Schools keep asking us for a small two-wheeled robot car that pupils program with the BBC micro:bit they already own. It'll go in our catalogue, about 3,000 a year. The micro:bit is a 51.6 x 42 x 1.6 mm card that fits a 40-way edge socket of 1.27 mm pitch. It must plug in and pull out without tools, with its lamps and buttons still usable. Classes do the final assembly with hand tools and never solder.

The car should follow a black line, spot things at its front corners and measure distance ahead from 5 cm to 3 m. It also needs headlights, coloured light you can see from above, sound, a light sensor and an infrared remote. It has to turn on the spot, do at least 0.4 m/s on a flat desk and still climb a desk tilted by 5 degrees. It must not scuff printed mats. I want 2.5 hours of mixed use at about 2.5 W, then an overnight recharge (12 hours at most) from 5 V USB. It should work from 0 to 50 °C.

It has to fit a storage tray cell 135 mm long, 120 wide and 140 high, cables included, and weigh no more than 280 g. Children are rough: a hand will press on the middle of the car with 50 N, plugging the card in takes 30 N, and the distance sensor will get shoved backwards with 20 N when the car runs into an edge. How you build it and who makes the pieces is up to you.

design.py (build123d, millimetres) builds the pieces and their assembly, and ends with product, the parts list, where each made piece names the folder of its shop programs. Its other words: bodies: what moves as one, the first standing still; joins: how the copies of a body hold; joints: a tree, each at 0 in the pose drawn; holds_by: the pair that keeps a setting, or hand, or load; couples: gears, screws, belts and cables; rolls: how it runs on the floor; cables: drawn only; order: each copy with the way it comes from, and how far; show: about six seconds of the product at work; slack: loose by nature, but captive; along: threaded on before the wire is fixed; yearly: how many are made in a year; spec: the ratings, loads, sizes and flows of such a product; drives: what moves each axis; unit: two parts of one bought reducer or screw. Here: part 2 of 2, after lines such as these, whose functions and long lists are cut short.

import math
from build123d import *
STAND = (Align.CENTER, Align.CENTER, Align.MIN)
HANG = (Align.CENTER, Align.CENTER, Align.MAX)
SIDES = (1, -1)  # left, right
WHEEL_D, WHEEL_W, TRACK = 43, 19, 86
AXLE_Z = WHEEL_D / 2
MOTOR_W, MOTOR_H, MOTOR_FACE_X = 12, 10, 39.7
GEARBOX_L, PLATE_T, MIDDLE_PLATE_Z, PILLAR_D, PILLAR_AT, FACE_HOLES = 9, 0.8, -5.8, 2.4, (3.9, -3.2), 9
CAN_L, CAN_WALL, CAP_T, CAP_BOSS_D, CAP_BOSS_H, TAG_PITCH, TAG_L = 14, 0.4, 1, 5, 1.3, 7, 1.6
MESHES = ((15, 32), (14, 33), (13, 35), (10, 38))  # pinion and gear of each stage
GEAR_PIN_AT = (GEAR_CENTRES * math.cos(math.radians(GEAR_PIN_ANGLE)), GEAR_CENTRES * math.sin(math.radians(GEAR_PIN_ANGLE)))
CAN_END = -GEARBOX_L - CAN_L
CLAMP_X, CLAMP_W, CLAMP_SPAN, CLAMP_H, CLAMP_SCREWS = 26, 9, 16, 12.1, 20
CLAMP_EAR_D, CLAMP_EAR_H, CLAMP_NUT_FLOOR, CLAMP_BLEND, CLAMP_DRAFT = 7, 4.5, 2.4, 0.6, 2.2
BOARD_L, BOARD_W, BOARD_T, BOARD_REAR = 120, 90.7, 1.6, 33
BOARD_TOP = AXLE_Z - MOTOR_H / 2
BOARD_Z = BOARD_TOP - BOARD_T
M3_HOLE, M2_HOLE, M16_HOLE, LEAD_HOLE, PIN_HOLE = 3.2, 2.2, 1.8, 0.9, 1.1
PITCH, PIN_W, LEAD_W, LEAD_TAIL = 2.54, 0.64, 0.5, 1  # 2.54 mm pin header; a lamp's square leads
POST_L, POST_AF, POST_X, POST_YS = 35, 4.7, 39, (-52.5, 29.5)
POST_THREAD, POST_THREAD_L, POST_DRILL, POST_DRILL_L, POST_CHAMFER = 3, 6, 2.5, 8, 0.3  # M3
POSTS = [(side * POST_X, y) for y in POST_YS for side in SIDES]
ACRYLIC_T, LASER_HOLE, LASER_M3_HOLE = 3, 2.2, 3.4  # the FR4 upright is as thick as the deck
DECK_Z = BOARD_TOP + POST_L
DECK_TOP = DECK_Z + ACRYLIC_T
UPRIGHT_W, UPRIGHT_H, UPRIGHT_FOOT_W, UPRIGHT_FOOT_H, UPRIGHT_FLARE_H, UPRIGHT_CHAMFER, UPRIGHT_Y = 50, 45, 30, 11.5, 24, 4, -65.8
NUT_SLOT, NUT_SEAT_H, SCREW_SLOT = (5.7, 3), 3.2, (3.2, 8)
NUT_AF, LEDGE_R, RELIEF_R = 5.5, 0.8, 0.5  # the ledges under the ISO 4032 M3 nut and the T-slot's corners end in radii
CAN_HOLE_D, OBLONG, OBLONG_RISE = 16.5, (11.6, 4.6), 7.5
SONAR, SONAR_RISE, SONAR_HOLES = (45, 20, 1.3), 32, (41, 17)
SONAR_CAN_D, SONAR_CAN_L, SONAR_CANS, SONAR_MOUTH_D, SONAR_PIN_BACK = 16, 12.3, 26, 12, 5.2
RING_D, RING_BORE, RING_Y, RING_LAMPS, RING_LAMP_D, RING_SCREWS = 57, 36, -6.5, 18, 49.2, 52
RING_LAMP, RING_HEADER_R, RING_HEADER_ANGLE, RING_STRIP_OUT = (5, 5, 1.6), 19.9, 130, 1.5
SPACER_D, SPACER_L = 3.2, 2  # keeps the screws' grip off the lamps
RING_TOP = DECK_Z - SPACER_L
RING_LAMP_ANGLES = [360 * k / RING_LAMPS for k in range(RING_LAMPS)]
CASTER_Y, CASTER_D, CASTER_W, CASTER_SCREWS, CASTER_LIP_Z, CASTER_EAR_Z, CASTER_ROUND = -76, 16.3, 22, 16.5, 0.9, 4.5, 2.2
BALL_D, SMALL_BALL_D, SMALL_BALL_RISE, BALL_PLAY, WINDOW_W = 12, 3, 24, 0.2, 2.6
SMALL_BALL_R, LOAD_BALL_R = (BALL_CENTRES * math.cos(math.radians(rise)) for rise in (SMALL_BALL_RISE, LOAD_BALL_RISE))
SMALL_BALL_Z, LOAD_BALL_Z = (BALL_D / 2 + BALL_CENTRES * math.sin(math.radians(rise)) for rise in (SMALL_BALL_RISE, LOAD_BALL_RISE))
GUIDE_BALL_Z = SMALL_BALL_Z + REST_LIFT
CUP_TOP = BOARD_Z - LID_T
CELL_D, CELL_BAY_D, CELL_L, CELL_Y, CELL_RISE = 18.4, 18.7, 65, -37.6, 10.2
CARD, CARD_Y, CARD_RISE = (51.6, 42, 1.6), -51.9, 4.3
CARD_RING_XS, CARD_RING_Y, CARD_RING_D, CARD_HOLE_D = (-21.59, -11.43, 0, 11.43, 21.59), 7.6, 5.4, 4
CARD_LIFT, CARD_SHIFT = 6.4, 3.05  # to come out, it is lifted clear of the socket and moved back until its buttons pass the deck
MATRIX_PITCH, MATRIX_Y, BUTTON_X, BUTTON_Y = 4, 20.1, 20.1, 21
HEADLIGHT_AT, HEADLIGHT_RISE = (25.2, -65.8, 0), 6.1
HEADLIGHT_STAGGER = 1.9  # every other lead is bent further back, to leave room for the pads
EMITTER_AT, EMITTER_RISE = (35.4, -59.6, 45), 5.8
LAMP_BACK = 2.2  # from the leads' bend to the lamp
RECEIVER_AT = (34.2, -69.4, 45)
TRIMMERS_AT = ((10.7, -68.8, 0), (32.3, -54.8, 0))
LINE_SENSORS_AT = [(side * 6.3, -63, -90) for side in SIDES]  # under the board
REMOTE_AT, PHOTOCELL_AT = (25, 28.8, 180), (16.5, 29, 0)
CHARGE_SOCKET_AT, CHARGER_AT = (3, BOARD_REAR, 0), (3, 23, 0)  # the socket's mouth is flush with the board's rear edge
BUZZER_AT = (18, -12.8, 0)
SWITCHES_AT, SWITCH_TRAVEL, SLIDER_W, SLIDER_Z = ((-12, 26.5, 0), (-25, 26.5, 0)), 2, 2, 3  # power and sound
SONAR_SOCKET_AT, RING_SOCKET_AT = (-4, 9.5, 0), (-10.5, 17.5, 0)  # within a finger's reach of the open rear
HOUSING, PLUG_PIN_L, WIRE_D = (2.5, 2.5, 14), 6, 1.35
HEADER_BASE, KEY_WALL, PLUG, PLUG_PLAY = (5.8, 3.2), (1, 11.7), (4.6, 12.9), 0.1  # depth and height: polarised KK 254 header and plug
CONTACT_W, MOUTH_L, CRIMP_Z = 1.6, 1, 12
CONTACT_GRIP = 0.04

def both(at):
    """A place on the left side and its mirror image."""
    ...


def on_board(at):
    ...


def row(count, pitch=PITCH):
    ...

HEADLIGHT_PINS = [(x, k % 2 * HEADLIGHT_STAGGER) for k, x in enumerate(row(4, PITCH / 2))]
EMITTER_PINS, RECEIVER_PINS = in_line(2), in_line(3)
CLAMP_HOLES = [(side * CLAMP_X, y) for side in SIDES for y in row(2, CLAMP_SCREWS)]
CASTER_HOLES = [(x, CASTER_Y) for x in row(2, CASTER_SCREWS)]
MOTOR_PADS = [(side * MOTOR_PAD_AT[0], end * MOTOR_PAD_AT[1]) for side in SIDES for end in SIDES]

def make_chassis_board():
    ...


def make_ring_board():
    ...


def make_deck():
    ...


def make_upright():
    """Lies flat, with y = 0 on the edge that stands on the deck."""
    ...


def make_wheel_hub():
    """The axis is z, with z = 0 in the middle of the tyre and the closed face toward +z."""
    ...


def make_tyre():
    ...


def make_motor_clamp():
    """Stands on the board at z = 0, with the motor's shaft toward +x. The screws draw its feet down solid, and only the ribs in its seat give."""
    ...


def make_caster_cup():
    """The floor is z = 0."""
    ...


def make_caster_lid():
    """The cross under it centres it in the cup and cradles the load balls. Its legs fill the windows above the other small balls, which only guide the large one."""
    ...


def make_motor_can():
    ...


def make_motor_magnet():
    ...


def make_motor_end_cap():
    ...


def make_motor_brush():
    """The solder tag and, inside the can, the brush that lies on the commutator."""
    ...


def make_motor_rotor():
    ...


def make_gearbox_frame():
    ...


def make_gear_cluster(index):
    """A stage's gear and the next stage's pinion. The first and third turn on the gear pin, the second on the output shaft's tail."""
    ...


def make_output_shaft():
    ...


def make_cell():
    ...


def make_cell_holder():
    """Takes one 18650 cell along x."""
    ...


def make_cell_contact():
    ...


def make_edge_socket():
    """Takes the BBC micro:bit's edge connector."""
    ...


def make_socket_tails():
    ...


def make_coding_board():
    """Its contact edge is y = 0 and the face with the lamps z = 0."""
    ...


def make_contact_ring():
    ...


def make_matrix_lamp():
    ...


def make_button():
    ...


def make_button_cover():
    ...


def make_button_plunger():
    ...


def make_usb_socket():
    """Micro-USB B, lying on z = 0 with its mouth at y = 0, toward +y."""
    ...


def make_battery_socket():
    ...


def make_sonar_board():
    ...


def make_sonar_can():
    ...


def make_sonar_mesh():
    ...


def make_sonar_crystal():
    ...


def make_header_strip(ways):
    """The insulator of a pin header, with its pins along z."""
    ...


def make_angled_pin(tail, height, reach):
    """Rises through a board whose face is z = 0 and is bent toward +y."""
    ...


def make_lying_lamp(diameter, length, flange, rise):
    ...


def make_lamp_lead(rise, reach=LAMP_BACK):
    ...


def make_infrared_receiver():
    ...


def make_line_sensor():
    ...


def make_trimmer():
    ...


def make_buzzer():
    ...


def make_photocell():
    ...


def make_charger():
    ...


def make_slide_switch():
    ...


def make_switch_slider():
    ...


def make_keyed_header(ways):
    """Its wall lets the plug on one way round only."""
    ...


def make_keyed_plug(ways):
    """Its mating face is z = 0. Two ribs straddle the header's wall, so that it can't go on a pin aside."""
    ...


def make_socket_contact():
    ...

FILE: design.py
def make_ring_lamp():
    with BuildPart() as lamp:
        Box(*RING_LAMP, align=STAND)
        with GridLocations(RING_LAMP[0], 3.3, 2, 2):
            Box(0.4, 0.9, 0.9, align=STAND)
        with Locations((0, 0, RING_LAMP[2])):
            Cone(1.7, 2, 0.3, align=HANG, mode=Mode.SUBTRACT)
    return lamp.part


def make_jumper_housing():
    """Its mating face is z = 0, and its wire leaves at the top."""
    with BuildPart() as housing:
        Box(*HOUSING, align=STAND)
        Box(PIN_HOLE, PIN_HOLE, MOUTH_L, align=STAND, mode=Mode.SUBTRACT)
        with Locations((0, 0, MOUTH_L)):
            Box(CONTACT_W, CONTACT_W, HOUSING[2], align=STAND, mode=Mode.SUBTRACT)
        with Locations((0, HOUSING[1] / 2, 6)):  # recess of the contact's latch
            Box(HOUSING[0], 0.5, 5.5, mode=Mode.SUBTRACT)
    return housing.part


def make_jumper_terminal():
    """Crimped to its wire at the top."""
    with BuildPart() as terminal:
        with Locations((0, 0, MOUTH_L)):
            Box(CONTACT_W, CONTACT_W, PLUG_PIN_L, align=STAND)
            Cylinder(WIRE_D / 2, CRIMP_Z - MOUTH_L, align=STAND)
            Box(PIN_W - CONTACT_GRIP, PIN_W, PLUG_PIN_L - 0.5, align=STAND, mode=Mode.SUBTRACT)
    return terminal.part


# ---------------------------------------------------------------- bought: fasteners, posts and balls

def make_screw(diameter, length, head_d, head_h, crown=0.5):
    with BuildPart() as screw:
        Cylinder(head_d / 2, head_h, align=STAND)
        fillet(screw.edges().group_by(Axis.Z)[-1], crown * head_h)
        Cylinder(diameter / 2, length, align=HANG)
        chamfer(screw.edges().group_by(Axis.Z)[0], 0.1 * diameter)
        with BuildSketch(Plane.XY.offset(head_h)):
            Rectangle(0.55 * head_d, 0.13 * head_d)
            Rectangle(0.13 * head_d, 0.55 * head_d)
        extrude(amount=-0.6 * head_h, mode=Mode.SUBTRACT)
    return screw.part


def make_nut(diameter, across_flats, height):
    with BuildPart() as nut:
        Cylinder(across_flats * 0.58, height, align=STAND)
        chamfer(nut.edges().filter_by(GeomType.CIRCLE), across_flats * 0.06)
        with BuildSketch():
            RegularPolygon(across_flats / 2, 6, major_radius=False)
            Circle(diameter / 2, mode=Mode.SUBTRACT)
        extrude(amount=height, mode=Mode.INTERSECT)
    return nut.part


def make_post():
    corner_r = POST_AF / math.sqrt(3)
    point = POST_DRILL / 2 / math.tan(math.radians(59))
    with BuildPart() as post:
        with BuildSketch():
            RegularPolygon(corner_r, 6)
        extrude(amount=POST_L)
        with BuildSketch(Plane.XZ):
            Polygon((POST_AF / 2 - 0.05, 0), (corner_r + 0.1, 0), (corner_r + 0.1, POST_CHAMFER), align=None)
            Polygon((0, 0), (POST_THREAD / 2, 0), (POST_THREAD / 2, POST_THREAD_L), (POST_DRILL / 2, POST_THREAD_L), (POST_DRILL / 2, POST_DRILL_L), (0, POST_DRILL_L + point), align=None)
        end = revolve(axis=Axis.Z, mode=Mode.PRIVATE)
        add(end, mode=Mode.SUBTRACT)
        mirror(end, Plane.XY.offset(POST_L / 2), mode=Mode.SUBTRACT)
    return post.part


def make_spacer():
    with BuildPart() as spacer:
        Cylinder(SPACER_D / 2, SPACER_L, align=STAND)
        Hole(M16_HOLE / 2)
    return spacer.part


def make_ball(diameter):
    with BuildPart() as ball:
        Sphere(diameter / 2)
    return ball.part


# ---------------------------------------------------------------- places

FLIP = Rot(180, 0, 0)
TURNS = [Rot(0, 0, 0), Rot(0, 0, 180)]
MOTORS = [turn * Plane((MOTOR_FACE_X, 0, AXLE_Z), (0, 1, 0), (1, 0, 0)).location for turn in TURNS]
WHEELS = [turn * Plane((TRACK / 2, 0, AXLE_Z), (0, 1, 0), (1, 0, 0)).location for turn in TURNS]
CASTER = Pos(0, CASTER_Y, 0)
HOLDER_PLACE = Pos(0, CELL_Y, BOARD_TOP)
SOCKET_PLACE = Pos(0, CARD_Y, BOARD_TOP)
CARD_FRONT = Pos(0, CARD_Y - CARD[2] / 2, BOARD_TOP + CARD_RISE) * Rot(90, 0, 0)
CARD_BACK = CARD_FRONT * Pos(0, CARD[1], -CARD[2]) * Rot(0, 180, 0)
BUTTONS = [CARD_FRONT * Pos(side * BUTTON_X, BUTTON_Y) for side in SIDES] + [CARD_BACK * Pos(11, -4)]
UPRIGHT_BACK = Pos(0, UPRIGHT_Y + ACRYLIC_T / 2, DECK_TOP) * Rot(90, 0, 0)
SONAR_PLACE = UPRIGHT_BACK * Pos(0, SONAR_RISE)
SONAR_HEADER = SONAR_PLACE * Pos(0, SONAR_HOLES[1] / 2, -SONAR[2]) * Rot(0, 180, 0)
SONAR_SCREWS = [SONAR_PLACE * Pos(x, y) for y in row(2, SONAR_HOLES[1]) for x in row(2, SONAR_HOLES[0])]
RING_HEADER = Pos(0, RING_Y, RING_TOP - BOARD_T) * Rot(0, 0, RING_HEADER_ANGLE) * Pos(RING_HEADER_R, 0) * FLIP
SONAR_ENDS = [Pos(x, UPRIGHT_Y + ACRYLIC_T / 2 + SONAR_PIN_BACK, DECK_TOP + SONAR_RISE + SONAR_HOLES[1] / 2 + 2) for x in row(4)]
RING_STRIP = RING_HEADER * Plane((RING_STRIP_OUT, 0, HEADER_BASE[0] / 2), (0, 1, 0), (1, 0, 0)).location
MATED = Pos(0, 0, HEADER_BASE[1])
RING_ENDS = [RING_STRIP * MATED * Pos(x, 0) for x in row(3)]
SLIDERS = [on_board(at) * Pos(-SWITCH_TRAVEL / 2, 0, SLIDER_Z) for at in SWITCHES_AT]  # both on
SONAR_PLUGS = [on_board(SONAR_SOCKET_AT) * MATED * Pos(x, 0) for x in row(4)]
RING_PLUGS = [on_board(RING_SOCKET_AT) * MATED * Pos(x, 0) for x in row(3)]

if __name__ == "__main__":
    post, hub, tyre, clamp = make_post(), make_wheel_hub(), make_tyre(), make_motor_clamp()
    can, magnet, end_cap, brush, rotor = make_motor_can(), make_motor_magnet(), make_motor_end_cap(), make_motor_brush(), make_motor_rotor()
    frame, clusters, shaft = make_gearbox_frame(), [make_gear_cluster(index) for index in range(3)], make_output_shaft()
    contact, small_ball, contact_ring, matrix_lamp = make_cell_contact(), make_ball(SMALL_BALL_D), make_contact_ring(), make_matrix_lamp()
    button, button_cover, plunger, sonar_can, mesh = make_button(), make_button_cover(), make_button_plunger(), make_sonar_can(), make_sonar_mesh()
    headlight, emitter = make_lying_lamp(10, 13.3, 2, HEADLIGHT_RISE), make_lying_lamp(5, 8.4, 1, EMITTER_RISE)
    headlight_lead, emitter_lead, socket_contact = make_lamp_lead(HEADLIGHT_RISE), make_lamp_lead(EMITTER_RISE), make_socket_contact()
    rear_lead = make_lamp_lead(HEADLIGHT_RISE, LAMP_BACK + HEADLIGHT_STAGGER)
    sonar_pin = make_angled_pin(SONAR[2] + LEAD_TAIL, SONAR_PIN_BACK - SONAR[2], PLUG_PIN_L + 2)
    ring_pin = make_angled_pin(BOARD_T + LEAD_TAIL, HEADER_BASE[0] / 2, RING_STRIP_OUT + HEADER_BASE[1] + PLUG_PIN_L)
    receiver, line_sensor, trimmer, switch, ring_lamp = make_infrared_receiver(), make_line_sensor(), make_trimmer(), make_slide_switch(), make_ring_lamp()
    slider = make_switch_slider()
    housing, terminal, ring_plug = make_jumper_housing(), make_jumper_terminal(), make_keyed_plug(3)
    post_screw, clamp_screw, small_screw, caster_screw = make_screw(3, 6, 5.2, 1.8, crown=0.7), make_screw(2, 10, 4, 1.6), make_screw(1.6, 10, 3.2, 1.3), make_screw(2, 8, 3.5, 1.4)
    clamp_nut, small_nut, spacer = make_nut(2, 4, 1.6), make_nut(1.6, 3.2, 1.3), make_spacer()

    assembly = Compound(children=[
        Pos(0, 0, BOARD_Z) * make_chassis_board(),  # Chassis board-1
        *[Pos(x, y, BOARD_TOP) * Rot(0, 0, 30) * post for x, y in POSTS],  # Post
        Pos(0, 0, DECK_Z) * make_deck(),  # Deck-1
        UPRIGHT_BACK * make_upright(),  # Upright-1
        Pos(0, RING_Y, RING_TOP - BOARD_T) * make_ring_board(),  # Ring board-1
        *[place * hub for place in WHEELS],  # Wheel hub
        *[place * tyre for place in WHEELS],  # Tyre
        *[turn * Pos(CLAMP_X, 0, BOARD_TOP) * clamp for turn in TURNS],  # Motor clamp
        CASTER * make_caster_cup(),  # Caster cup-1
        CASTER * Pos(0, 0, CUP_TOP) * make_caster_lid(),  # Caster lid-1
        CASTER * Pos(0, 0, BALL_D / 2) * make_ball(BALL_D),  # Caster ball-1
        *[CASTER * place * Pos(0, 0, GUIDE_BALL_Z) * small_ball for place in PolarLocations(SMALL_BALL_R, 4, 45)],  # Support ball
        *[CASTER * place * Pos(0, 0, LOAD_BALL_Z) * small_ball for place in PolarLocations(LOAD_BALL_R, 4, 45)],  # Support ball
        *[place * can for place in MOTORS],  # Motor can
        *[place * turn * magnet for place in MOTORS for turn in TURNS],  # Motor magnet
        *[place * end_cap for place in MOTORS],  # Motor end cap
        *[place * turn * brush for place in MOTORS for turn in TURNS],  # Motor brush
        *[place * rotor for place in MOTORS],  # Motor rotor
        *[place * frame for place in MOTORS],  # Gearbox frame
        *[place * Pos(*GEAR_PIN_AT) * clusters[0] for place in MOTORS],  # First gear
        *[place * clusters[1] for place in MOTORS],  # Second gear
        *[place * Pos(*GEAR_PIN_AT) * clusters[2] for place in MOTORS],  # Third gear
        *[place * shaft for place in MOTORS],  # Output shaft
        HOLDER_PLACE * make_cell_holder(),  # Cell holder-1
        *[HOLDER_PLACE * turn * contact for turn in TURNS],  # Cell contact
        HOLDER_PLACE * Pos(CELL_L / 2, 0, CELL_RISE) * Rot(0, -90, 0) * make_cell(),  # Cell-1
        SOCKET_PLACE * make_edge_socket(),  # Edge socket-1
        SOCKET_PLACE * make_socket_tails(),  # Socket tails-1
        CARD_FRONT * make_coding_board(),  # Coding board-1
        *[CARD_FRONT * Pos(x, CARD_RING_Y) * contact_ring for x in CARD_RING_XS],  # Contact ring
        *[CARD_FRONT * Pos(x, MATRIX_Y + y) * matrix_lamp for y in row(5, MATRIX_PITCH) for x in row(5, MATRIX_PITCH)],  # Matrix lamp
        *[place * button for place in BUTTONS],  # Button
        *[place * button_cover for place in BUTTONS],  # Button cover
        *[place * plunger for place in BUTTONS],  # Button plunger
        CARD_BACK * Pos(0, 0.6) * make_usb_socket(),  # Program socket-1
        CARD_BACK * Pos(19.5, 0) * make_battery_socket(),  # Spare supply socket-1
        SONAR_PLACE * make_sonar_board(),  # Ultrasonic board-1
        *[SONAR_PLACE * Pos(x, 0) * sonar_can for x in row(2, SONAR_CANS)],  # Ultrasonic can
        *[SONAR_PLACE * Pos(x, 0) * mesh for x in row(2, SONAR_CANS)],  # Ultrasonic mesh
        SONAR_PLACE * Pos(0, -OBLONG_RISE) * make_sonar_crystal(),  # Ultrasonic crystal-1
        SONAR_HEADER * make_header_strip(4),  # Ultrasonic header-1
        *[SONAR_HEADER * Pos(-x, 0) * sonar_pin for x in row(4)],  # Ultrasonic pin
        *[on_board(at) * headlight for at in both(HEADLIGHT_AT)],  # Headlight
        *[on_board(at) * Pos(*pin) * headlight_lead for at in both(HEADLIGHT_AT) for pin in HEADLIGHT_PINS[::2]],  # Headlight lead
        *[on_board(at) * Pos(*pin) * rear_lead for at in both(HEADLIGHT_AT) for pin in HEADLIGHT_PINS[1::2]],  # Headlight rear lead
        *[on_board(at) * emitter for at in both(EMITTER_AT)],  # Infrared emitter
        *[on_board(at) * Pos(*pin) * emitter_lead for at in both(EMITTER_AT) for pin in EMITTER_PINS],  # Emitter lead
        *[on_board(at) * receiver for at in both(RECEIVER_AT)],  # Obstacle receiver
        on_board(REMOTE_AT) * receiver,  # Remote receiver-1
        *[on_board(at) * Pos(0, 0, -BOARD_T) * FLIP * line_sensor for at in LINE_SENSORS_AT],  # Line sensor
        *[on_board(at) * trimmer for left in TRIMMERS_AT for at in both(left)],  # Trimmer
        on_board(BUZZER_AT) * make_buzzer(),  # Buzzer-1
        on_board(PHOTOCELL_AT) * make_photocell(),  # Photocell-1
        on_board(CHARGE_SOCKET_AT) * make_usb_socket(),  # Charge socket-1
        on_board(CHARGER_AT) * make_charger(),  # Charger-1
        *[on_board(at) * switch for at in SWITCHES_AT],  # Slide switch
        *[place * slider for place in SLIDERS],  # Switch slider
        on_board(SONAR_SOCKET_AT) * make_keyed_header(4),  # Sensor socket-1
        on_board(RING_SOCKET_AT) * make_keyed_header(3),  # Ring socket-1
        *[place * MATED.inverse() * socket_contact for place in SONAR_PLUGS + RING_PLUGS],  # Socket contact
        *[Pos(0, RING_Y, RING_TOP) * Rot(0, 0, angle) * Pos(RING_LAMP_D / 2, 0) * ring_lamp for angle in RING_LAMP_ANGLES],  # Ring lamp
        RING_STRIP * make_keyed_header(3),  # Ring header-1
        *[RING_HEADER * Pos(0, y) * Rot(0, 0, -90) * ring_pin for y in row(3)],  # Ring pin
        *[place * housing for place in SONAR_ENDS],  # Jumper housing
        on_board(SONAR_SOCKET_AT) * MATED * make_keyed_plug(4),  # Sensor plug-1
        *[place * MATED * ring_plug for place in (RING_STRIP, on_board(RING_SOCKET_AT))],  # Ring plug
        *[place * terminal for place in SONAR_ENDS + RING_ENDS + SONAR_PLUGS + RING_PLUGS],  # Female terminal
        *[Pos(x, y, z) * turn * post_screw for z, turn in ((BOARD_Z, FLIP), (DECK_TOP, Rot())) for x, y in POSTS],  # Post screw
        *[Pos(x, y, BOARD_Z) * FLIP * clamp_screw for x, y in CLAMP_HOLES],  # Clamp screw
        *[Pos(x, y, BOARD_TOP + CLAMP_NUT_FLOOR) * clamp_nut for x, y in CLAMP_HOLES],  # Clamp nut
        *[Pos(x, y, BOARD_TOP) * caster_screw for x, y in CASTER_HOLES],  # Caster screw
        Pos(0, UPRIGHT_Y, DECK_Z) * FLIP * make_screw(3, 10, 6, 1.4, crown=0.2),  # Upright screw-1
        Pos(0, UPRIGHT_Y, DECK_TOP + NUT_SEAT_H) * Rot(0, 0, 30) * make_nut(3, NUT_AF, 2.4),  # Upright nut-1
        *[place * Pos(0, 0, -SONAR[2]) * FLIP * small_screw for place in SONAR_SCREWS],  # Module screw
        *[Pos(0, RING_Y + y, DECK_TOP) * small_screw for y in row(2, RING_SCREWS)],  # Module screw
        *[Pos(0, RING_Y + y, RING_TOP) * spacer for y in row(2, RING_SCREWS)],  # Ring spacer
        *[place * Pos(0, 0, ACRYLIC_T) * small_nut for place in SONAR_SCREWS],  # Module nut
        *[Pos(0, RING_Y + y, RING_TOP - BOARD_T) * FLIP * small_nut for y in row(2, RING_SCREWS)],  # Module nut
    ])

# ---------------------------------------------------------------- the product

GEARMOTOR = "N20 gear motor 6 V with 50:1 spur gearbox and hardened output shaft"
MICRO_BIT = "BBC micro:bit V1 coding board 3 V"
HC_SR04 = "HC-SR04 ultrasonic module 5 V 15 mA"
CELL_HOLDER = "surface-mount holder for one 18650 cell, Keystone 1042 pattern"
EDGE_SOCKET = "upright 40-way edge socket for the micro:bit"
RGB_LAMP = "10 mm diffused RGB LED, common anode, 20 mA"
INFRARED_LAMP = "5 mm infrared LED 940 nm 20 mA"
HEADER_SOCKET = "polarised KK 254 header, upright, 2.54 mm pitch, 3 A"
PIN_HEADER = "polarised KK 254 header 1 x 3, angled, 2.54 mm pitch, 3 A"
SLIDE_SWITCH = "SPDT slide switch, 2 mm pitch, 12 V 0.3 A"
JUMPER = "crimped end of a 2.54 mm jumper lead, 24 AWG, 2 A"
BLACK = "#18181a plastic"
SMOKED = "smoked #2a2a50 clear"


def bought(name, finish, material, grams, **more):
    return {"bought": name, "finish": finish, "material": material, "grams": grams, **more}


def copies(piece, count, first=1):
    return [f"{piece}-{k}" for k in range(first, first + count)]


def thread(diameter, pitch, length):
    return [{"male": True, "d": diameter, "pitch": pitch, "from": [0, 0, 0], "to": [0, 0, -length]}]


def point(place, *offset):
    return [round(v, 2) for v in (place * Pos(*offset)).position]


def way(place, *direction):
    return [round(b - a, 3) for a, b in zip(place.position, (place * Pos(*direction)).position)]


def wire(colour, diameter, stations):
    return {"d": diameter, "finish": f"{colour} plastic", "through": [["chassis", list(at), list(heading)] for at, heading in stations]}


def sonar_wire(k, colour):
    """Rises from the sensor's header, arches back and drops through the deck to the chassis."""
    x, ribbon = row(4)[k], row(4, WIRE_D + 0.05)[k]
    return wire(colour, WIRE_D, [
        (point(SONAR_ENDS[k], 0, 0, CRIMP_Z), (0, 0, 1)), ((x, -58.4, 116), (0, 0.1, 1)), (((x + ribbon) / 2, -48, 124.5), (0, 1, 0)),
        ((ribbon, -35, 112.5), (0, 0.45, -1)), ((ribbon, -23.5, 86), (0, 0.38, -1)), ((ribbon, -14, 63), (0, 0.5, -1)),
        ((ribbon, -5, 52), (0, 0.85, -1)), (((x + ribbon + SONAR_SOCKET_AT[0]) / 2, 4.5, 43), (-0.3, 0.9, -1)),
        (point(SONAR_PLUGS[k], 0, 0, PLUG[1] + 1), (0, 0, -1)), (point(SONAR_PLUGS[k], 0, 0, CRIMP_Z), (0, 0, -1))])


def ring_wire(k, colour):
    """Turns down behind the ring, hangs in a loop and arches over into its plug."""
    end, shift = RING_ENDS[k], row(3, WIRE_D + 0.15)[k]
    outward, (x, y, z) = way(end, 0, 0, 1), point(RING_PLUGS[k], 0, 0, PLUG[1] + 0.5)
    arch = (2 - shift - x) / 2
    return wire(colour, WIRE_D, [
        (point(end, 0, 0, CRIMP_Z), outward), (point(end, 0, 0, PLUG[1] + 0.5), outward), (point(end, 0, 5.5, PLUG[1] + 6), (0, 0, -1)),
        ((-21 + shift, 26.5 + shift, 33.5), (1, 0, 0)), ((-8, 26 + shift, 38 + shift / 2), (1, -0.1, 0.4)), ((6, 20 + shift / 2, 40.5 + shift), (1, -0.7, -0.15)),
        ((14 + shift, 14, 32), (0, -0.15, -1)), ((8, 14.5, 26 - shift), (-1, 0.3, 0)), ((x + 2 * arch, y - 1, z), (0, 0.15, 1)),
        ((x + arch, y, z + arch), (-1, 0, 0)), ((x, y, z), (0, 0, -1)), (point(RING_PLUGS[k], 0, 0, CRIMP_Z), (0, 0, -1))])


def motor_lead(n, end, colour):
    tag, (x, y) = point(MOTORS[n], SIDES[n] * end * TAG_PITCH / 2, 0, CAN_END - CAP_T - TAG_L + 0.3), MOTOR_PADS[2 * n + SIDES.index(end)]
    return wire(colour, 0.9, [(tag, (-SIDES[n], 0, 0)), ((x, y, BOARD_TOP), (0, 0, -1))])


# The gear train from the wheel back to the rotor: name, piece, axis, and turns for one turn of the piece before it.
STAGES = [-gear / pinion for pinion, gear in reversed(MESHES)]
TRAIN = [("third gear", "Third gear", GEAR_PIN_AT), ("second gear", "Second gear", (0, 0)), ("first gear", "First gear", GEAR_PIN_AT), ("rotor", "Motor rotor", (0, 0))]
HANDS, SWITCHES = ("left", "right"), ("power switch", "sound switch")


def gearmotor(n):
    return [f"{piece}-{n + 1}" for piece in ("Motor can", "Motor end cap", "Motor rotor", "Gearbox frame", "First gear", "Second gear", "Third gear", "Output shaft")] \
        + copies("Motor magnet", 2, 2 * n + 1) + copies("Motor brush", 2, 2 * n + 1)


def put(what, direction=(0, 0, 1), travel=20):
    return {"put": what, "from": list(direction), "travel": travel}


def plug_in(plug, terminals):
    """From the open rear, over the header's wall and down onto its pins."""
    lift = KEY_WALL[1] - HEADER_BASE[1] + 0.5
    return {"put": [plug, *terminals], "path": [[0, 0, lift], [0, BOARD_REAR, 0]]}


UP, DOWN, FRONT, REAR = (0, 0, 1), (0, 0, -1), (0, -1, 0), (0, 1, 0)
LEADED = [*copies("Headlight lead", 4), *copies("Headlight rear lead", 4), *copies("Emitter lead", 4), *copies("Obstacle receiver", 2), "Remote receiver-1", "Buzzer-1", "Photocell-1", *copies("Slide switch", 2), *copies("Socket contact", 7)]
CODING_BOARD = ["Coding board-1", *copies("Contact ring", 5), *copies("Matrix lamp", 25), *copies("Button", 3), *copies("Button cover", 3), *copies("Button plunger", 3),
                "Program socket-1", "Spare supply socket-1"]
ULTRASONIC = ["Ultrasonic board-1", *copies("Ultrasonic can", 2), *copies("Ultrasonic mesh", 2), "Ultrasonic crystal-1", "Ultrasonic header-1", *copies("Ultrasonic pin", 4)]

product = {
    "name": "Two-wheeled programmable robot car",
    "yearly": 3000,
    "pieces": {
        "Chassis board": {"folder": "chassis_board", "material": "FR4", "finish": "#101012 plastic"},
        "Ring board": {"folder": "ring_board", "material": "FR4", "finish": "#b3262a plastic"},
        "Deck": {"folder": "deck", "material": "acrylic", "finish": SMOKED},
        "Upright": {"folder": "upright", "material": "FR4", "finish": "#101012 plastic"},
        "Wheel hub": {"folder": "wheel_hub", "material": "ABS", "finish": "#f6dc10 plastic"},
        "Tyre": {"folder": "tyre", "material": "rubber NR", "finish": "black rubber"},
        "Motor clamp": {"folder": "motor_clamp", "material": "ABS", "finish": "white plastic"},
        "Caster cup": {"folder": "caster_cup", "material": "acetal (POM)", "finish": "white plastic"},
        "Caster lid": {"folder": "caster_lid", "material": "acetal (POM)", "finish": "white plastic"},
        "Caster ball": {"bought": "BALL 12"},
        "Support ball": {"bought": "BALL 3"},
        "Motor can": bought(GEARMOTOR, "zinc steel", "steel DC01", 2),
        "Motor magnet": bought(GEARMOTOR, "#3a3a3c plastic", "ferrite", 0.6),
        "Motor end cap": bought(GEARMOTOR, BLACK, "PA6", 0.2),
        "Motor brush": bought(GEARMOTOR, "brass", "phosphor bronze", 0.02),
        "Motor rotor": bought(GEARMOTOR, "copper", "electrical steel M400-50A", 2),
        "Gearbox frame": bought(GEARMOTOR, "brass", "brass C260", 2.8),
        "First gear": bought(GEARMOTOR, "steel", "steel C45", 0.25),
        "Second gear": bought(GEARMOTOR, "steel", "steel C45", 0.15),
        "Third gear": bought(GEARMOTOR, "steel", "steel C45", 0.2),
        "Output shaft": bought(GEARMOTOR, "steel", "stainless steel 420", 0.9),
        "Cell holder": bought(CELL_HOLDER, "#2c2c30 plastic", "PA6", 7),
        "Cell contact": bought(CELL_HOLDER, "gold", "phosphor bronze", 0.5, flexible=True),
        "Cell": bought("18650 lithium-ion cell 3.7 V 2.2 Ah", "#ecd000 plastic", "steel DC01", 45),
        "Edge socket": bought(EDGE_SOCKET, "#26262c plastic", "PBT-GF30", 4.3),
        "Socket tails": bought(EDGE_SOCKET, "tin", "phosphor bronze", 0.11),
        "Coding board": bought(MICRO_BIT, "#222329 plastic", "FR4", 6.4),
        "Contact ring": bought(MICRO_BIT, "gold", "copper", 0.04),
        "Matrix lamp": bought(MICRO_BIT, "#efe2c0 plastic", "epoxy", 0.003),
        "Button": bought(MICRO_BIT, "#5c4448 plastic", "PA6", 0.17),
        "Button cover": bought(MICRO_BIT, "stainless steel", "stainless steel 304", 0.05),
        "Button plunger": bought(MICRO_BIT, BLACK, "PA6", 0.02),
        "Program socket": bought(MICRO_BIT, "stainless steel", "stainless steel 304", 0.25),
        "Spare supply socket": bought(MICRO_BIT, "#efe8d4 plastic", "PA6", 0.2),
        "Ultrasonic board": bought(HC_SR04, "#123c7c plastic", "FR4", 2.9),
        "Ultrasonic can": bought(HC_SR04, "aluminium", "aluminium 1050-H14", 2.3),
        "Ultrasonic mesh": bought(HC_SR04, BLACK, "PA6", 0.03),
        "Ultrasonic crystal": bought(HC_SR04, "nickel", "steel DC01", 0.5),
        "Ultrasonic header": bought(HC_SR04, BLACK, "PBT-GF30", 0.1),
        "Ultrasonic pin": bought(HC_SR04, "tin", "brass C260", 0.05),
        "Headlight": bought(RGB_LAMP, "#dfe4f6 plastic", "epoxy", 1.1),
        "Headlight lead": bought(RGB_LAMP, "tin", "copper", 0.02),
        "Headlight rear lead": bought(RGB_LAMP, "tin", "copper", 0.025),
        "Infrared emitter": bought(INFRARED_LAMP, "clear", "epoxy", 0.2),
        "Emitter lead": bought(INFRARED_LAMP, "tin", "copper", 0.02),
        "Obstacle receiver": bought("TSSP4038 infrared receiver with fixed gain 38 kHz 2.5 to 5.5 V", "#26262a plastic", "epoxy", 0.3),
        "Remote receiver": bought("TSOP34838 infrared receiver 38 kHz 2.5 to 5.5 V", "#26262a plastic", "epoxy", 0.3),
        "Line sensor": bought("TCRT5000 reflective sensor", BLACK, "PC", 0.4),
        "Trimmer": bought("3314J trimmer 4.5 mm", "#e4dcc8 plastic", "PBT-GF30", 0.1),
        "Buzzer": bought("passive magnetic buzzer 9 mm 3 V 42 ohm", BLACK, "PBT-GF30", 0.8),
        "Photocell": bought("GL5528 photocell 5 mm", "#d8a070 plastic", "ceramic", 0.15),
        "Charge socket": bought("micro-USB B socket 5 V 1.8 A", "stainless steel", "stainless steel 304", 0.25),
        "Charger": bought("TP4056 lithium-ion charger SOP-8 5 V 1 A", BLACK, "epoxy", 0.08),
        "Slide switch": bought(SLIDE_SWITCH, "nickel", "steel DC01", 0.45),
        "Switch slider": bought(SLIDE_SWITCH, BLACK, "PA6", 0.03),
        "Sensor socket": bought(HEADER_SOCKET, BLACK, "PA6", 0.28),
        "Ring socket": bought(HEADER_SOCKET, BLACK, "PA6", 0.2),
        "Socket contact": bought(HEADER_SOCKET, "tin", "brass C260", 0.04),
        "Ring lamp": bought("WS2812C RGB LED 5050, 5 V, 5 mA a colour", "white plastic", "PA6", 0.1),
        "Ring header": bought(PIN_HEADER, BLACK, "PA6", 0.2),
        "Ring pin": bought(PIN_HEADER, "tin", "brass C260", 0.05),
        "Jumper housing": bought(JUMPER, BLACK, "PA6", 0.06),
        "Female terminal": bought(JUMPER, "tin", "phosphor bronze", 0.1),
        "Sensor plug": bought(JUMPER, BLACK, "PA6", 0.45),
        "Ring plug": bought(JUMPER, BLACK, "PA6", 0.35),

        "Post": bought("brass hexagon spacer M3 x 35, female both ends", "brass", "brass C360", 4.8,
                       threads=[{"male": False, "d": POST_THREAD, "pitch": 0.5, "from": [0, 0, end], "to": [0, 0, abs(end - POST_THREAD_L)]} for end in (0, POST_L)]),
        "Post screw": bought("small pan-head cross-recess screw M3 x 6", "nickel", "cold-heading steel C10C", 0.55, threads=thread(3, 0.5, 6)),
        "Clamp screw": {"bought": "ISO7045 M2x10"},
        "Clamp nut": {"bought": "ISO4032 M2"},
        "Caster screw": bought("pan-head thread-forming screw 2 x 8 for plastics", "nickel", "cold-heading steel C10C", 0.25, threads=thread(2, -0.6, 8)),
        "Upright screw": bought("flat-head cross-recess screw M3 x 10", "nickel", "cold-heading steel C10C", 0.8, threads=thread(3, 0.5, 10)),
        "Upright nut": {"bought": "ISO4032 M3"},
        "Module screw": {"bought": "ISO7045 M1.6x10"},
        "Module nut": {"bought": "ISO4032 M1.6", "finish": "stainless steel"},
        "Ring spacer": bought("nylon spacer 3.2 x 1.8 x 2", "white plastic", "PA6", 0.013),
    },
    "bodies": {
        "chassis": ["Chassis board-1"],
        **{f"{hand} wheel": [f"{piece}-{n + 1}" for piece in ("Output shaft", "Wheel hub", "Tyre")] for n, hand in enumerate(HANDS)},
        **{f"{hand} {name}": [f"{piece}-{n + 1}"] for n, hand in enumerate(HANDS) for name, piece, _ in TRAIN},
        "caster ball": ["Caster ball-1"],
        **{name: [f"Switch slider-{n}"] for n, name in enumerate(SWITCHES, 1)},
    },
    "joins": [
        *[[part, "Chassis board-1", "solder"] for part in (*LEADED, *copies("Line sensor", 2), *copies("Trimmer", 4), *copies("Cell contact", 2), "Socket tails-1", "Edge socket-1", "Charge socket-1", "Charger-1")],
        *[[part, "Ring board-1", "solder"] for part in (*copies("Ring lamp", RING_LAMPS), *copies("Ring pin", 3))],
        # The hub's three ribs grip the shaft and its flat drives; the tyre is stretched over the flanges and driven by the keys.
        *[[f"Wheel hub-{n}", f"Output shaft-{n}", "press"] for n in (1, 2)],
        *[[f"Tyre-{n}", f"Wheel hub-{n}", "press"] for n in (1, 2)],
        *[[f"Clamp nut-{k + 1}", f"Motor clamp-{k // 2 + 1}", "press"] for k in range(4)],
        *[[part, "Coding board-1", "solder"] for part in (*copies("Matrix lamp", 25), *copies("Button", 3), "Program socket-1", "Spare supply socket-1")],
        ["Cell-1", "Cell holder-1", "snap"],
        ["Coding board-1", "Edge socket-1", "press"],
        *[[end, header, "press"] for end, header in zip(copies("Female terminal", 14), copies("Ultrasonic pin", 4) + copies("Ring pin", 3) + copies("Socket contact", 7))],
    ],
    "joints": [
        *[{"name": f"{hand} wheel", "type": "hinge", "on": "chassis", "moves": f"{hand} wheel", "at": point(MOTORS[n], 0, 0, 0), "axis": [1, 0, 0]} for n, hand in enumerate(HANDS)],
        *[{"name": f"{hand} {name}", "type": "hinge", "on": "chassis", "moves": f"{hand} {name}", "at": point(MOTORS[n], *axis, -GEARBOX_L / 2), "axis": [1, 0, 0]}
          for n, hand in enumerate(HANDS) for name, _, axis in TRAIN],
        {"name": "caster", "type": "ball", "on": "chassis", "moves": "caster ball", "at": [0, CASTER_Y, BALL_D / 2], "axis": [0, 0, 1], "slack": True},
        *[{"name": name, "type": "slide", "on": "chassis", "moves": name, "at": point(place, 0, 0, 0), "axis": [1, 0, 0], "range": [0, SWITCH_TRAVEL],
           "holds_by": [f"Switch slider-{n}", f"Slide switch-{n}"]} for n, (name, place) in enumerate(zip(SWITCHES, SLIDERS), 1)],
    ],
    "couples": [{"follows": f"{hand} {name}", "drive": f"{hand} {TRAIN[k - 1][0] if k else 'wheel'}", "ratio": STAGES[k], "unit": True,
                 "between": [f"{piece}-{n + 1}", f"{TRAIN[k - 1][1] if k else 'Output shaft'}-{n + 1}"]} for n, hand in enumerate(HANDS) for k, (name, piece, _) in enumerate(TRAIN)],
    # On the 5 V rail the gearmotor stalls at 41 mN m and 0.3 A, and runs free at 208 rpm; a quarter of the stall torque is taken as lasting.
    "drives": [{"joint": f"{hand} wheel", "by": [f"Gearbox frame-{n + 1}", f"Output shaft-{n + 1}"], "rated": 0.01, "peak": 0.041, "speed": 1250, "brake": False} for n, hand in enumerate(HANDS)],
    "rolls": {"along": [0, -1, 0], "wheels": [["left wheel", "Tyre-1"], ["right wheel", "Tyre-2"]]},
    # Rails: USB 5 V, behind a 1.1 A fuse, feeds the TP4056, which charges at 0.3 A and watches the cell with a thermistor.
    #   The cell, 3.7 V and 2 A at most, lies behind a MOSFET that blocks if it is put in backward, a DW01A guard that cuts out at 4.3 A, and a 5 A fuse.
    #   The power switch works a second MOSFET in its plus line, and so stops the drives.
    #   5 V 1.5 A from the MIC2253: TB6612 bridge, PCA9685, headlights and, behind a 0.5 A resettable fuse, ring and ultrasonic module.
    #   It is asked for 1 A with both motors stalled and every lamp white. The ring's share is 0.29 A, 1.45 W, which warms it by 30 K; no program can draw more.
    #   3 V 0.4 A from the TPS73630 on the switched cell: coding board, line sensors, infrared timers and receivers, buzzer.
    # Left and right motor: TB6612 channels A and B (1.2 A against 0.3 A stalled), a red and a black lead each. There are no brakes, encoders or fans.
    # Ultrasonic module: yellow ground, orange echo (pin 15), red trigger (pin 14), brown 5 V. Ring: yellow data (pin 5), green 5 V, blue ground.
    #   Both leads end in polarised plugs, but for the four single ends on the module's own header, which are glued on in our shop.
    # On the board's copper: obstacle receivers pins 2 and 11, line sensors 12 and 13, buzzer 0, remote receiver 16, I2C 19 and 20.
    "cables": [
        *[sonar_wire(k, colour) for k, colour in enumerate(("#f2c400", "#ff6e28", "#ee1c28", "#8a6034"))],
        *[ring_wire(k, colour) for k, colour in enumerate(("#e6d84a", "#0a8a7c", "#1456a8"))],
        *[motor_lead(n, end, colour) for n in (0, 1) for end, colour in zip(SIDES, ("#c81e1e", "#141414"))],
    ],
    "order": [
        {"put": ["Chassis board-1"]},
        put([*copies("Trimmer", 4), "Charge socket-1", "Charger-1"]),
        put(["Edge socket-1", "Socket tails-1"]),
        put(["Cell holder-1", *copies("Cell contact", 2)]),
        put([*LEADED, *copies("Headlight", 2), *copies("Infrared emitter", 2), *copies("Switch slider", 2), "Sensor socket-1", "Ring socket-1"]),
        put(copies("Line sensor", 2), DOWN),
        # Each clamp takes its nuts and its motor first, and goes onto the board by its pegs. Its screws are tightened to 0.06 N m.
        *[step for n, hand in enumerate(HANDS) for step in (
            {"group": f"{hand} drive", "steps": [{"put": [f"Motor clamp-{n + 1}"]}, put(copies("Clamp nut", 2, 2 * n + 1)), put(gearmotor(n), DOWN)]},
            put([f"@{hand} drive"]), put(copies("Clamp screw", 2, 2 * n + 1), DOWN))],
        {"group": "caster lid", "steps": [{"put": ["Caster lid-1"]}, put(copies("Support ball", 4, 5), DOWN)]},  # grease holds the load balls in their seats
        {"group": "caster", "steps": [{"put": ["Caster cup-1"]}, put(["Caster ball-1"]), put(copies("Support ball", 4)), put(["@caster lid"])]},
        put(["@caster"], DOWN),
        put(copies("Caster screw", 2)),
        *[step for n, hand in enumerate(HANDS) for step in (
            {"group": f"{hand} wheel", "steps": [{"put": [f"Wheel hub-{n + 1}"]}, put([f"Tyre-{n + 1}"], (SIDES[n], 0, 0))]}, put([f"@{hand} wheel"], (SIDES[n], 0, 0)))],
        put(copies("Post", 4)),
        put(copies("Post screw", 4), DOWN),
        put(["Cell-1"], UP, 30),
        {"group": "ring", "steps": [{"put": ["Ring board-1"]}, put(copies("Ring lamp", RING_LAMPS)), put(["Ring header-1", *copies("Ring pin", 3)], DOWN),
                                    put(["Ring plug-1", *copies("Female terminal", 3, 5)], way(RING_HEADER, 1, 0, 0))]},
        # The sensor's four single plugs are glued on in our shop, before the class gets it.
        {"group": "sensor", "steps": [{"put": ULTRASONIC}, *[put(list(end)) for end in zip(copies("Jumper housing", 4), copies("Female terminal", 4))]]},
        {"group": "head", "steps": [{"put": ["Upright-1"]}, put(["@sensor"], REAR), put(copies("Module screw", 4), REAR), put(copies("Module nut", 4), FRONT), put(["Upright nut-1"], FRONT)]},
        {"group": "deck", "steps": [{"put": ["Deck-1"]}, put(copies("Module screw", 2, 5)), put(copies("Ring spacer", 2), DOWN), put(["@ring"], DOWN), put(copies("Module nut", 2, 5), DOWN),
                                    put(["@head"]), put(["Upright screw-1"], DOWN)]},
        # Both leads hang from the deck as it goes on, the sensor's plug dropped through the round hole; they are plugged into the chassis afterwards.
        put(["@deck"], UP, 30),
        put(copies("Post screw", 4, 5)),
        plug_in("Sensor plug-1", copies("Female terminal", 4, 8)),
        plug_in("Ring plug-2", copies("Female terminal", 3, 12)),
        {"put": CODING_BOARD, "path": [[0, 0, CARD_LIFT], [0, CARD_SHIFT, 0], [0, 0, POST_L]]},
    ],
    "show": [
        {"light": True, "seconds": 0.5},
        {"move": {"roll": 200}, "seconds": 2},
        {"move": {"roll": 120}, "seconds": 1},
        {"move": {"roll": 180}, "seconds": 0.8},
        {"move": {"roll": 0}, "seconds": 1.8},
    ],
    # The loads are a hand on the deck, the coding board being plugged in, and the head running into an edge at full speed.
    "spec": {"grams": 250, "volts": 3.7, "watts": 2.5, "run_hours": 2.5, "celsius": [0, 50], "size": [BOARD_L, TRACK + WHEEL_W, None],
             "loads": [{"on": "Deck-1", "newtons": 50, "way": list(DOWN)}, {"on": "Edge socket-1", "newtons": 30, "way": list(DOWN)},
                       {"on": "Upright-1", "newtons": 20, "way": list(REAR), "at": point(SONAR_PLACE, 0, 0, ACRYLIC_T)}]},
}
